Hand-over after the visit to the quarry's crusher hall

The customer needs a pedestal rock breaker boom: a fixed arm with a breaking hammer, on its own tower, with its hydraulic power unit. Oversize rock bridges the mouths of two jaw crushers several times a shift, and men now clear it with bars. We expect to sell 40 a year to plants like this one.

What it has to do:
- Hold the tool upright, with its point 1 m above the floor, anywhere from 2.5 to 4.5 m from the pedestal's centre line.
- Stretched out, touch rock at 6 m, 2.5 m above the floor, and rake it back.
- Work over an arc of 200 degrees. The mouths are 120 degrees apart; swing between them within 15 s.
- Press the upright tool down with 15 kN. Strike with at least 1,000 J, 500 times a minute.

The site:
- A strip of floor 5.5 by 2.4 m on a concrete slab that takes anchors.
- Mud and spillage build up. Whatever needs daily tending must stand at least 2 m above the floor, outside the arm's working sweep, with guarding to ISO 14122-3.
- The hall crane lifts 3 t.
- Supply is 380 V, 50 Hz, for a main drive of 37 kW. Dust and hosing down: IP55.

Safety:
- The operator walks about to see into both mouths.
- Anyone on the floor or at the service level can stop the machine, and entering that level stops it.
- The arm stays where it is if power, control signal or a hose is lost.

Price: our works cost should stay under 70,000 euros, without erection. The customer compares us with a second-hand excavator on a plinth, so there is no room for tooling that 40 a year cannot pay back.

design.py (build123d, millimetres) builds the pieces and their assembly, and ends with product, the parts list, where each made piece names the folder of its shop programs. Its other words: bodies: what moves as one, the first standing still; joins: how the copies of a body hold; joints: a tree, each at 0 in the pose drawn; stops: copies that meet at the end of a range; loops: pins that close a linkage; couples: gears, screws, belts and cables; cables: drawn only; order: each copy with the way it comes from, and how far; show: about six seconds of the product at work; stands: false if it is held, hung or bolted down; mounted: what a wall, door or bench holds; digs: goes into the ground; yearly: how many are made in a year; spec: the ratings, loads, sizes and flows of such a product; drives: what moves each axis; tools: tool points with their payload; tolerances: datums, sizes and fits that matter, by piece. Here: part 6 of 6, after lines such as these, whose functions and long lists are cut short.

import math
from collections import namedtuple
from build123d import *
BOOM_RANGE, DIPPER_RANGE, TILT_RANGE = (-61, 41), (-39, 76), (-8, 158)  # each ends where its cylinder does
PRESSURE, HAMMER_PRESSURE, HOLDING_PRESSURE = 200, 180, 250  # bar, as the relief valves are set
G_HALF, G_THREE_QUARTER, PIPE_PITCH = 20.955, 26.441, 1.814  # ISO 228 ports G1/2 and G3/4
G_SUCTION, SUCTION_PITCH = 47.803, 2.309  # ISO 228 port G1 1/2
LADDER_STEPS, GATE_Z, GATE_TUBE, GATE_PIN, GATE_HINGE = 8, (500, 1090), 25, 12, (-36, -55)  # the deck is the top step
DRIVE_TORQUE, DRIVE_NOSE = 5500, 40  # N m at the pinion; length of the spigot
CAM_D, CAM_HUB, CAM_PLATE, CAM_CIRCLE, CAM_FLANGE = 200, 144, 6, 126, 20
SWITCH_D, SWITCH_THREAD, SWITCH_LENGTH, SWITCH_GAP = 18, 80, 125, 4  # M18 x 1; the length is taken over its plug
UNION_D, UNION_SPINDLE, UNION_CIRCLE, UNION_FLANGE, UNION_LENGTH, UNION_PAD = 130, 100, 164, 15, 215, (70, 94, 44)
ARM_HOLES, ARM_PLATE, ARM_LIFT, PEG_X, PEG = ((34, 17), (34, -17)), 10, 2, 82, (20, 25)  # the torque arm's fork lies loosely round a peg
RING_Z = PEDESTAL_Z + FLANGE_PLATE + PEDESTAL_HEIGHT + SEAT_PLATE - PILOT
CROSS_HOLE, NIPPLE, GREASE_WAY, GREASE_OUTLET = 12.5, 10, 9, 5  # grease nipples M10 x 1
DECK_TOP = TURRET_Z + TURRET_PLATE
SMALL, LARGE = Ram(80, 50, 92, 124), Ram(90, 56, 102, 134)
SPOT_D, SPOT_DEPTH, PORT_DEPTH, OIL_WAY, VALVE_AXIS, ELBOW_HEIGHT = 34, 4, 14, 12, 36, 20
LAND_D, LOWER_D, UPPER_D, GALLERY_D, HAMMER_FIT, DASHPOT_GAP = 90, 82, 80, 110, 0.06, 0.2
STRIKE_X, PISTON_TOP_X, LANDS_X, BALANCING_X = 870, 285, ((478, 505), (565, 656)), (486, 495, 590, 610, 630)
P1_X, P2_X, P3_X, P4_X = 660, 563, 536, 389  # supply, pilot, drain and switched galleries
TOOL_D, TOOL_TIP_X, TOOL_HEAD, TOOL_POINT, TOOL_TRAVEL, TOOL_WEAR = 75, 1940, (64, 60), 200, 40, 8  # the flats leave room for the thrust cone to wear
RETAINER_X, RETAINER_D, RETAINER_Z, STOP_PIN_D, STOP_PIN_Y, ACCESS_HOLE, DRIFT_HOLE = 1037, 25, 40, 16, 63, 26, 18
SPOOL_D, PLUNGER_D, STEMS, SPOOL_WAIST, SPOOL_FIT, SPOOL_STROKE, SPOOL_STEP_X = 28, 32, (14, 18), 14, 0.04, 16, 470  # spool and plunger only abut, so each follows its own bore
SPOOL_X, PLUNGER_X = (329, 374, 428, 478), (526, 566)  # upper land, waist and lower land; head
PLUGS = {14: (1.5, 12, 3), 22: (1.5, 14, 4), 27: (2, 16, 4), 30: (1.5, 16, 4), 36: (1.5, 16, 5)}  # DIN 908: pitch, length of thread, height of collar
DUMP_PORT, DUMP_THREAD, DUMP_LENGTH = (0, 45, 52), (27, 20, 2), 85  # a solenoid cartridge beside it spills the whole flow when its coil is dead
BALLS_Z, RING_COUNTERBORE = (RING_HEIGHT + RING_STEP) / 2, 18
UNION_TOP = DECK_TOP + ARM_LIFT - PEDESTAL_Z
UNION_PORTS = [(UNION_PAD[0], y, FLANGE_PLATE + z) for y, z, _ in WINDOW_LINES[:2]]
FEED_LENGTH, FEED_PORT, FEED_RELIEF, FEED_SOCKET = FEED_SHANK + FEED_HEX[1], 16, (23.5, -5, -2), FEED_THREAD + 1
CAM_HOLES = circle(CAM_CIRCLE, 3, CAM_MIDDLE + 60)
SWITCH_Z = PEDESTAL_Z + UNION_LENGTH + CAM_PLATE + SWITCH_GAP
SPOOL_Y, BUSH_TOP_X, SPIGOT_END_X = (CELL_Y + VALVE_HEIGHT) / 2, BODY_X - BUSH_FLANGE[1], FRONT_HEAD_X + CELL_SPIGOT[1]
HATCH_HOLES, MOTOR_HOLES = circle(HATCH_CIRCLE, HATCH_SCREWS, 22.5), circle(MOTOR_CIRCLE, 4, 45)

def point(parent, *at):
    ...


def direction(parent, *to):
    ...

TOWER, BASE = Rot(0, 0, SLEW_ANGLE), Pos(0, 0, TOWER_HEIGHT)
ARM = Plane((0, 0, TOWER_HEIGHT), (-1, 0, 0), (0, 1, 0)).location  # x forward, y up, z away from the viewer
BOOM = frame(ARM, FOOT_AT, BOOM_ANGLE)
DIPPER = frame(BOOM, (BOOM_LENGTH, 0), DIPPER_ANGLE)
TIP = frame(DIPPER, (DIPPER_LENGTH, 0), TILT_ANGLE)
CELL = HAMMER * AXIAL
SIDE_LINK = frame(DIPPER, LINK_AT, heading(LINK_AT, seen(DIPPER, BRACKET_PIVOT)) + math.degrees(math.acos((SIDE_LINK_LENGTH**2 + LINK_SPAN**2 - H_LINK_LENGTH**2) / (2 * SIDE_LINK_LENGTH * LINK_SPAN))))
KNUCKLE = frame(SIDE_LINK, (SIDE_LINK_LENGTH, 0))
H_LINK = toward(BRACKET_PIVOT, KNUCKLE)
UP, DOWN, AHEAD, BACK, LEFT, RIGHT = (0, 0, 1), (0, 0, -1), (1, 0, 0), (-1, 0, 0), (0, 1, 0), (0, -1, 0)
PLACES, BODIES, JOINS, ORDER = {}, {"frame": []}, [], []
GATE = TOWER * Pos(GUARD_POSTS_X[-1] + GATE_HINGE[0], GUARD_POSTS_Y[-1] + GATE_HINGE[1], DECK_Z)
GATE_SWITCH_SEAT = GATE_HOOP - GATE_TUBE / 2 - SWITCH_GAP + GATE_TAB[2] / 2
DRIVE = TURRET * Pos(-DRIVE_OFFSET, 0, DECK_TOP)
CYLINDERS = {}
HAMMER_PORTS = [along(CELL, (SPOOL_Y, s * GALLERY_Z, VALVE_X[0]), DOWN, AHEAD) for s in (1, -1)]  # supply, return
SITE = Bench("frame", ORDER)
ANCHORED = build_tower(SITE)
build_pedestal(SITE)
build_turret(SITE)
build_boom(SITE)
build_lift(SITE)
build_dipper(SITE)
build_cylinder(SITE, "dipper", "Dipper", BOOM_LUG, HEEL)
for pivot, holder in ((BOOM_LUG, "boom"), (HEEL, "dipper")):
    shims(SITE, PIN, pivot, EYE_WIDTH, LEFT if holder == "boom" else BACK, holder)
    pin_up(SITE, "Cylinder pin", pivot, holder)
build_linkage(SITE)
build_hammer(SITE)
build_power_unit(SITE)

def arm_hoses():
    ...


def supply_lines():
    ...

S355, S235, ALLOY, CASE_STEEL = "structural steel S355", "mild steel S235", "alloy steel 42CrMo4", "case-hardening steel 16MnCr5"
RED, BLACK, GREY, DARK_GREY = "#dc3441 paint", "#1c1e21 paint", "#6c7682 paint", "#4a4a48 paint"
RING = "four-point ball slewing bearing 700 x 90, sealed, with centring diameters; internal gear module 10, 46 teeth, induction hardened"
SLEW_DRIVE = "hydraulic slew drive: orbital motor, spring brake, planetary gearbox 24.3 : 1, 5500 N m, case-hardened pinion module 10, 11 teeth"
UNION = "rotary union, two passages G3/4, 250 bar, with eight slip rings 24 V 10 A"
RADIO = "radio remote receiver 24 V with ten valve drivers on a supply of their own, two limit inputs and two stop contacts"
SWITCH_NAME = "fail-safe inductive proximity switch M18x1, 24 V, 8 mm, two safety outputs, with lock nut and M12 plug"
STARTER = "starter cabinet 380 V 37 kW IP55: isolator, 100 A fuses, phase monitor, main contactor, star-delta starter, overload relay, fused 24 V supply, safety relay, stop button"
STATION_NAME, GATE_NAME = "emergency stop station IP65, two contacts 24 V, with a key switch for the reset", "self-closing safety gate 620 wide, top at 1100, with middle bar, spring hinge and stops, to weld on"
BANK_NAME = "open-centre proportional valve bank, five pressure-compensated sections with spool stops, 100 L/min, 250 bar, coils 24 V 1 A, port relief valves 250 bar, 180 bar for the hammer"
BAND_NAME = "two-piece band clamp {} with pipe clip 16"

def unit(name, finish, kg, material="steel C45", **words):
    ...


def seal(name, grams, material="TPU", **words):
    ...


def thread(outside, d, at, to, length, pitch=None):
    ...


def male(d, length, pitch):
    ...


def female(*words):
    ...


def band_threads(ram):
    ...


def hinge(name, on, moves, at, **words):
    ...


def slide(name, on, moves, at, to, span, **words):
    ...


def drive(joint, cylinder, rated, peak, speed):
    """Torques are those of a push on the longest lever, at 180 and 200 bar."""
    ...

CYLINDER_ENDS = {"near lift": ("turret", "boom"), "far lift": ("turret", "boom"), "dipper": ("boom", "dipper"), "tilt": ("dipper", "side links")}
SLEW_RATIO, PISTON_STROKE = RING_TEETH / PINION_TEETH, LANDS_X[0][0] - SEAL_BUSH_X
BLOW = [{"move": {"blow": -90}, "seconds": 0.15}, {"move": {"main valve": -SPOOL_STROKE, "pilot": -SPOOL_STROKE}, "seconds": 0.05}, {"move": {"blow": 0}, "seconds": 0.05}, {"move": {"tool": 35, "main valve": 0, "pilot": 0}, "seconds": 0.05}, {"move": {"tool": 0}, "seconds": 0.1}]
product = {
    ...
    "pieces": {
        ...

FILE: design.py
        "Slewing ring inner": unit(RING, BLACK, 55, ALLOY),
        "Slewing ring outer": unit(RING, BLACK, 59, ALLOY),
        "Slew drive": unit(SLEW_DRIVE, "#2a3140 paint", 58),
        "Slew pinion": unit(SLEW_DRIVE, "steel", 12, CASE_STEEL),
        "Union housing": unit(UNION, BLACK, 13, threads=[*(female(G_THREE_QUARTER, at, BACK, FEED_SOCKET, PIPE_PITCH) for at in UNION_PORTS), *(female(8, (*p, UNION_LENGTH), DOWN, CAM_FLANGE) for p in CAM_HOLES)]),
        "Union spindle": unit(UNION, "steel", 13, threads=[female(10, (*p, UNION_TOP), DOWN, 20) for p in ARM_HOLES]),
        "Spindle seal": seal("rotary shaft seal DIN 3760 AS 100 x 120 x 12", 60, "rubber NBR"),
        "Bonded seal": unit("bonded seal G3/4, self-centring, 400 bar", "zinc steel", 0.006),
        "Slew switch": unit(SWITCH_NAME, "stainless steel", 0.1, "stainless steel 304", threads=[thread(True, SWITCH_D, (0, 0, 0), UP, DECK_TOP - SWITCH_Z, 1)]),
        "Gate switch": unit(SWITCH_NAME + ", for a gate", "stainless steel", 0.1, "stainless steel 304", threads=[thread(True, SWITCH_D, (0, 0, 0), UP, GATE_SWITCH_SEAT, 1)]),
        "Valve bank": unit(BANK_NAME, BLACK, 34),
        "Receiver": unit(RADIO, "#f0644a plastic", 1.3, "PA6"),
        "Receiver plug": unit(RADIO, "aluminium", 0.3, "aluminium A380"),
        "Transmitter": unit("radio remote console, cordless, with two joysticks, stop button and key switch", "#f0644a plastic", 1.8, "PA6"),
        "Holding valve": unit("dual counterbalance valve G1/2, banjo mounted with seals, set to 250 bar", BLACK, 1.8, threads=[male(G_HALF, PORT_DEPTH - 2, PIPE_PITCH)]),
        "Port elbow": unit("banjo elbow G1/2 with seals", BLACK, 0.3, threads=[male(G_HALF, PORT_DEPTH - 2, PIPE_PITCH)]),
        "Band clamp": unit(BAND_NAME.format(SMALL.barrel), BLACK, 0.18),
        "Band strap": unit(BAND_NAME.format(SMALL.barrel), BLACK, 0.14, threads=band_threads(SMALL)),
        "Dipper band clamp": unit(BAND_NAME.format(LARGE.barrel), BLACK, 0.19),
        "Dipper band strap": unit(BAND_NAME.format(LARGE.barrel), BLACK, 0.15, threads=band_threads(LARGE)),
        "Hose adaptor": unit("hose end G3/4 with captive seal, ISO 1179-2", "zinc steel", 0.22, threads=[male(G_THREE_QUARTER, 13, PIPE_PITCH)]),
        "Hose elbow": unit("hose end 45 degrees with swivel nut, on a stud G3/4 with captive seal", "zinc steel", 0.3, threads=[male(G_THREE_QUARTER, 13, PIPE_PITCH)]),
        "Pipe union 20": unit("cutting-ring union 20S with hose ferrule", "zinc steel", 0.24),
        "Pipe union 25": unit("cutting-ring union 25S with hose ferrule", "zinc steel", 0.4),
        "Ball valve": unit("shut-off ball valve 25S, 315 bar", "zinc steel", 1.6),
        "Grease nipple": unit("grease nipple DIN 71412 M10x1", "zinc steel", 0.008, threads=[male(NIPPLE, 6, 1)]),
        "Dust seal 50": seal("pin dust seal 50 x 60 x 4", 8),
        "Dust seal 60": seal("pin dust seal 60 x 75 x 4", 14),
        "Dust seal 70": seal("pin dust seal 70 x 85 x 4", 16),
        "Piston seal": seal("piston seal 80 x 64.5 x 6.3", 13),
        "Dipper piston seal": seal("piston seal 90 x 74.5 x 6.3", 15),
        "Wear band": seal("split wear band 80 x 77 x 10", 8, "PTFE", flexible=True),
        "Dipper wear band": seal("split wear band 90 x 87 x 10", 9, "PTFE", flexible=True),
        "Rod seal": seal("rod seal 50 x 60 x 8 with backup ring", 8),
        "Dipper rod seal": seal("rod seal 56 x 66 x 8 with backup ring", 9),
        "Wiper": seal("rod wiper 50 x 60 x 7", 12),
        "Dipper wiper": seal("rod wiper 56 x 66 x 7", 13),
        "Lower piston seal": seal("rod seal 82 x 94 x 9", 18),
        "Buffer seal": seal("buffer seal 82 x 97.5 x 6.3, bronze-filled PTFE on a rubber energiser", 18),
        "Piston wiper": seal("dust seal 82 x 92 x 7", 12),
        "Upper piston seal": seal("gas seal 80 x 92 x 9", 17),
        "Step seal": seal("step seal 80 x 95.5 x 6.3, bronze-filled PTFE on a rubber energiser", 17),
        "Gland O-ring": {"bought": "ORING 77x4"},
        "Dipper gland O-ring": {"bought": "ORING 87x4"},
        "Upper bush O-ring": {"bought": "ORING 109x4"},
        "Lower bush O-ring": {"bought": "ORING 103x4"},
        "Gas O-ring": {"bought": "ORING 148x4"},
        "Port O-ring": {"bought": "ORING 20x2.5"},
        "Main port O-ring": {"bought": "ORING 26x2.5"},
        "Gland back-up ring": seal("split back-up ring 77.4 x 84 x 1.5", 3, "PTFE", flexible=True),
        "Dipper gland back-up ring": seal("split back-up ring 87.4 x 94 x 1.5", 3, "PTFE", flexible=True),
        "Bush back-up ring": seal("split back-up ring 103.4 x 110 x 1.5", 4, "PTFE", flexible=True),
        "Set screw": {"bought": "ISO4026 M8x20"},
        "Eye set screw": {"bought": "ISO4026 M8x12"},
        "Suction tail": unit("hose tail G1 1/2 with seal and hose clamp", "zinc steel", 0.4, threads=[male(G_SUCTION, 20, SUCTION_PITCH)]),
        "Earth lug": unit("cable lug 16 mm2 M12", "zinc steel", 0.015, "copper"),
        "Toothed washer": unit("toothed washer DIN 6798 A 13", "zinc steel", 0.002, "spring steel"),
        "Deck grommet": seal("cable grommet 50 x 60 x 6", 25, "rubber EPDM"),
        "Drain plug": unit("screw plug DIN 908 G3/4 with seal", "zinc steel", 0.1, threads=[male(G_THREE_QUARTER, 16, PIPE_PITCH)]),
        "Moil point": unit("breaker moil point 75 x 1070, hardened", "#8a8072 paint", 30, ALLOY),
        "Stop pin": unit("spring pin ISO 8752 16 x 180", "blackened steel", 0.17, "spring steel"),
        "Lock washer": unit("pair of wedge-locking washers M20, wide", "zinc steel", 0.02),
        "Gas valve": unit("nitrogen charging valve M16 with seal", "zinc steel", 0.07, threads=[male(16, 13, 2)]),
        "Plug M14": unit("screw plug DIN 908 M14x1.5 with seal", "zinc steel", 0.02, threads=[male(14, PLUGS[14][1], PLUGS[14][0])]),
        "Plug M22": unit("screw plug DIN 908 M22x1.5 with seal", "zinc steel", 0.07, threads=[male(22, PLUGS[22][1], PLUGS[22][0])]),
        "Plug M27": unit("screw plug DIN 908 M27x2 with seal", "zinc steel", 0.1, threads=[male(27, PLUGS[27][1], PLUGS[27][0])]),
        "Plug M30": unit("screw plug DIN 908 M30x1.5 with seal", "zinc steel", 0.12, threads=[male(30, PLUGS[30][1], PLUGS[30][0])]),
        "Plug M36": unit("screw plug DIN 908 M36x1.5 with seal", "zinc steel", 0.18, threads=[male(36, PLUGS[36][1], PLUGS[36][0])]),
        "Pump set": unit("cage motor IEC 200L, increased output, 380 V 37 kW IP55, with bell housing, coupling and gear pump 90 L/min 200 bar", "#16203a paint", 315, threads=[female(16, (*p, 0), UP, 28) for p in MOTOR_HOLES]),
        "Oil cooler": unit("oil cooler with guarded fan 380 V 250 W", BLACK, 19, "aluminium 3003-H14"),
        "Pressure filter": unit("pressure filter 110 L/min on a tank-top block, with gauge, relief valve 200 bar and drop pipe", RED, 10, threads=[female(DUMP_THREAD[0], DUMP_PORT, RIGHT, DUMP_THREAD[1] + 4, DUMP_THREAD[2])]),
        "Dump valve": unit("solenoid dump valve, normally open, cartridge M27x2 with seals, 110 L/min, 250 bar, coil 24 V 1 A", BLACK, 0.6, threads=[male(*DUMP_THREAD)]),
        "Return filter": unit("tank-top return filter 160 L/min", "aluminium", 3, "aluminium A380"),
        "Breather": unit("filler breather G1/2", "chrome", 0.25, threads=[male(G_HALF, 10, PIPE_PITCH)]),
        "Level switch": unit("oil level and temperature switch G1/2, 24 V", "brass", 0.3, "brass C360", threads=[male(G_HALF, 10, PIPE_PITCH)]),
        "Cabinet": unit(STARTER, "#b4b8b4 paint", 48),
        "Stop button": unit(STARTER, "red plastic", 0.06, "PA6"),
        "Stop station": unit(STATION_NAME, "#e8c020 plastic", 0.2, "PC"),
        "Station button": unit(STATION_NAME, "red plastic", 0.06, "PA6"),
        "Gate hinge": unit(GATE_NAME, GREY, 2.6, S235),
        "Gate leaf": unit(GATE_NAME, GREY, 4.2, S235),
        "Base bolt": {"bought": "ISO4017 M20x50", "finish": "blackened steel"},
        "Ring bolt": {"bought": "ISO4017 M16x100", "finish": "blackened steel"},
        "Bracket bolt": {"bought": "ISO4017 M20x70", "finish": "blackened steel"},
        "Motor bolt": {"bought": "ISO4017 M16x35", "finish": "blackened steel"},
        "Cross bolt 100": {"bought": "ISO4017 M12x100"},
        "Cross bolt 120": {"bought": "ISO4017 M12x120"},
        "Saddle bolt": {"bought": "ISO4017 M8x40"},
        "Roof bolt": {"bought": "ISO4017 M12x65"},
        "Bolt M8x12": {"bought": "ISO4017 M8x12"},
        "Bolt M8x20": {"bought": "ISO4017 M8x20"},
        "Bolt M10x16": {"bought": "ISO4017 M10x16"},
        "Bolt M10x20": {"bought": "ISO4017 M10x20"},
        "Bolt M10x25": {"bought": "ISO4017 M10x25"},
        "Bolt M12x20": {"bought": "ISO4017 M12x20"},
        "Bolt M12x35": {"bought": "ISO4017 M12x35"},
        "Ring screw": {"bought": "ISO4762 M16x90", "finish": "blackened steel"},
        "Drive screw": {"bought": "ISO4762 M12x35", "finish": "blackened steel"},
        "Gland screw": {"bought": "ISO4762 M10x40", "finish": "blackened steel"},
        "Valve screw": {"bought": "ISO4762 M10x65", "finish": "blackened steel"},
        "Bridge screw": {"bought": "ISO4762 M10x30", "finish": "blackened steel"},
        "Dowel": {"bought": "ISO2338 16x40"},
        "Nut M20": {"bought": "ISO4032 M20", "finish": "blackened steel"},
        "Bracket nut": {"bought": "ISO4032 M20", "finish": "blackened steel"},
        "Lock nut": {"bought": "ISO7040 M12"},
    },
    "bodies": BODIES,
    # Screws in tapped holes are class 10.9 or better from M10 up, and are set with threadlocker
    "joins": JOINS,
    "joints": [
        # The rotary union lets it turn all round. At work the cam's switches stop it at SLEW_LIMITS, short of the deck on either side, and it can only slew back;
        # it passes them at creep speed, for service with the boom raised, while the console's key is held over.
        hinge("slew", "frame", "turret", BASE * Pos(0, 0, RING_Z + BALLS_Z), range=[-180, 180]),
        hinge("slew pinion", "turret", "pinion", DRIVE),
        hinge("boom", "turret", "boom", BOOM, range=list(BOOM_RANGE)),
        hinge("dipper", "boom", "dipper", DIPPER, range=list(DIPPER_RANGE)),
        hinge("tilt", "dipper", "hammer", TIP, range=list(TILT_RANGE)),
        hinge("side links", "dipper", "side links", SIDE_LINK),
        hinge("H-link", "hammer", "H-link", H_LINK),
        *[hinge(f"{title} swing", CYLINDER_ENDS[title][0], f"{title} barrel", c["lying"]) for title, c in CYLINDERS.items()],
        *[slide(f"{title} stroke", f"{title} barrel", f"{title} rod", c["lying"], AHEAD, c["range"]) for title, c in CYLINDERS.items()],
        # The hammer runs by itself. Oil under the lands lifts the 25 kg piston against nitrogen, charged to 17 bar; after 87 mm the pilot gallery opens, the plunger pushes the spool over, and it lets
        # the oil over the lands; gas and oil drive the piston down, and 9 mm before the blow the pilot vents. 90 L/min at 145 bar, against 13 bar in the return, give 630 blows a minute;
        # of 1,200 J the oil ways take 60 to 100, which leaves 1,100 J or more at 9.5 m/s.
        # With no rock under the tool the piston runs on 34 mm into its dashpot; the range ends on the tool
        slide("blow", "hammer", "piston", CELL * Pos(0, 0, LANDS_X[1][0]), UP, (-PISTON_STROKE, 0), holds_by="load"),
        slide("main valve", "hammer", "spool", CELL * Pos(SPOOL_Y, 0, SPOOL_X[2]), UP, (-SPOOL_STROKE, 0), holds_by="load"),
        slide("pilot", "hammer", "plunger", CELL * Pos(SPOOL_Y, 0, PLUNGER_X[0]), UP, (-SPOOL_STROKE, 0), holds_by="load", after={"main valve": -SPOOL_STROKE}),
        slide("tool", "hammer", "tool", CELL * Pos(0, 0, RETAINER_X), UP, (0, TOOL_TRAVEL), holds_by="load"),
        hinge("gate", "frame", "gate", GATE * Pos(0, 0, GATE_Z[0]), range=[-90, 0], holds_by=["Gate leaf-1", "Gate hinge-1"]),
    ],
    "loops": [
        {"between": ["H-link", "side links"], "at": point(KNUCKLE, 0, 0, 0), "axis": direction(ARM, *UP)},
        *[{"between": [f"{title} rod", CYLINDER_ENDS[title][1]], "at": point(c["top"], 0, 0, 0), "axis": direction(ARM, *UP)} for title, c in CYLINDERS.items()],
    ],
    "stops": [
        *[{"joint": f"{title} stroke", "at": at, "between": [c["piston"], c[end]]} for title, c in CYLINDERS.items() for at, end in zip(c["range"], ("cap", "gland"))],
        {"joint": "blow", "at": 0, "between": ["Hammer piston-1", "Moil point-1"]},
        {"joint": "blow", "at": -PISTON_STROKE, "between": ["Hammer piston-1", "Seal bush-1"]},
        {"joint": "main valve", "at": 0, "between": ["Spool-1", "Pilot plunger-1"]},
        {"joint": "main valve", "at": -SPOOL_STROKE, "between": ["Spool-1", "Plug M30-1"]},
        {"joint": "pilot", "at": 0, "between": ["Pilot plunger-1", "Plug M36-1"]},
        {"joint": "pilot", "at": -SPOOL_STROKE, "between": ["Pilot plunger-1", "Spool-1"]},
        {"joint": "tool", "at": 0, "between": ["Moil point-1", "Upper tool bush-1"]},
        {"joint": "tool", "at": TOOL_TRAVEL, "between": ["Moil point-1", "Tool retainer-1"]},
        {"joint": "gate", "at": 0, "between": ["Gate leaf-1", "Guard post-1"]},
    ],
    "couples": [{"follows": "slew pinion", "drive": "slew", "ratio": -SLEW_RATIO, "between": ["Slew pinion-1", "Slewing ring inner-1"]}],
    "drives": [
        {"joint": "slew", "by": ["Slew drive-1", "Slew pinion-1"], "rated": 20000, "peak": round(DRIVE_TORQUE * SLEW_RATIO, -3), "speed": 12, "brake": True},
        drive("boom", "near lift", 86000, 96000, 12),  # 201 kN on 0.48 m from both lift cylinders, of which one is named
        drive("dipper", "dipper", 52000, 58000, 20),  # 127 kN on 0.46 m; pulling, 78 kN on 0.24 m lift the 14 kN m of the outstretched hammer
        drive("tilt", "tilt", 25000, 27500, 30),  # 100 kN on 0.28 m
    ],
    "tools": [{"on": "Moil point-1", "at": point(CELL, 0, 0, TOOL_TIP_X), "payload_kg": 0}],
    # Rails. 380 V 50 Hz, 72 A, from the site (4 x 25 mm2, d 28, up through the deck) to the cabinet: isolator, 100 A fuses, main contactor, star-delta starter and overload relay to the pump motor
    #   (37 kW, 70 A, 7 x 16 mm2 with earth, d 26); a motor switch to the cooler's fan (250 W, 0.7 A, d 10). Two earth wires (16 mm2, d 9) go to bare bosses on frame and deck.
    # 24 V, 10 A, from the cabinet's supply, live whenever the isolator is on: level and temperature switch (input, d 8), gate switch (d 6) and, by slip rings 1 and 2 (8 x 1.5 mm2, d 14 on both sides of the union),
    #   the radio receiver's logic and its two slew switches (inputs, d 5). Each slew switch must see the cam for the driver of its direction to work, so a broken lead stops the slew too.
    # Switched 24 V, 6 A, only through the safety relay's two contacts in series: the dump valve's coil (1 A, d 8) and, by slip rings 7 and 8, the supply of the receiver's ten drivers,
    #   which feed the valve bank's coils (1 A each, four at most at a time, d 12) as the console commands.
    # Stop loop, two channels into the cabinet's safety relay, through the gate switch, the button on the cabinet, the station at floor level (d 10) and, by slip rings 3 to 6, the receiver's stop contacts.
    #   The open gate, any of the three buttons, or a lost radio signal opens it. The relay then stops the arm in three ways, each enough by itself: the valve coils lose their supply, so the spools centre,
    #   the holding valves of all four cylinders close and the slew brake sets; the dump valve opens and spills the pump's flow into the tank; main contactor and starter drop.
    #   It is reset only by the key at the floor station, with the gate shut and both contactors proved open; whoever climbs to the deck takes that key along.
    # Oil, 90 L/min at 180 bar, 35 kW at the shaft when the relief valve lifts at 200 and spills straight into the tank: tank, pump, pressure filter with the dump valve, rotary union, valve bank; from its sections
    #   to lift, tilt, dipper, hammer and slew motor, whose pressure lifts the brake; back through union, cooler and return filter. The hammer's pipes are 20 in the bore, and its return passes no spool.
    "cables": arm_hoses() + supply_lines(),
    "order": ORDER,
    "show": [
        {"move": {"boom": 15, "dipper": 45, "tilt": 30}, "seconds": 1.2},
        {"move": {"slew": 50, "tilt": 60}, "seconds": 1.2},
        {"move": {"boom": -50, "dipper": 40, "tilt": 108}, "seconds": 1.5},
        *BLOW * 3,
        {"move": {"slew": 0, "boom": 0, "dipper": 0, "tilt": 0}, "seconds": 1.8},
    ],
    "stands": False,
    "mounted": ANCHORED,
    "digs": ["Moil point-1"],

    "tolerances": {"together": [["Bracket plate", "Housing flange"]]},
    "spec": {
        "grams": 1000 * (2058 + 480 + 1500 + 650),
        "loads": [{"in": "Dipper barrel-1", "bar": HOLDING_PRESSURE}, {"on": "Moil point-1", "newtons": 15000, "way": direction(CELL, *DOWN), "at": point(CELL, 0, 0, TOOL_TIP_X)}],
        "volts": 380, "watts": 37000, "ip": 55,
        "flows": [
            *[{"of": "oil", "bar": PRESSURE, "in": point(port, 0, 0, -4), "out": chamber, "bore": 8} for port, chamber in zip(CYLINDERS["tilt"]["ports"], CYLINDERS["tilt"]["chambers"])],  # the other cylinders are ported alike
            {"of": "oil", "bar": HAMMER_PRESSURE, "in": point(HAMMER_PORTS[0], 0, 0, 5), "out": point(CELL, 0, (LAND_D + GALLERY_D) / 4, P1_X), "bore": 8},
        ],
    },
}
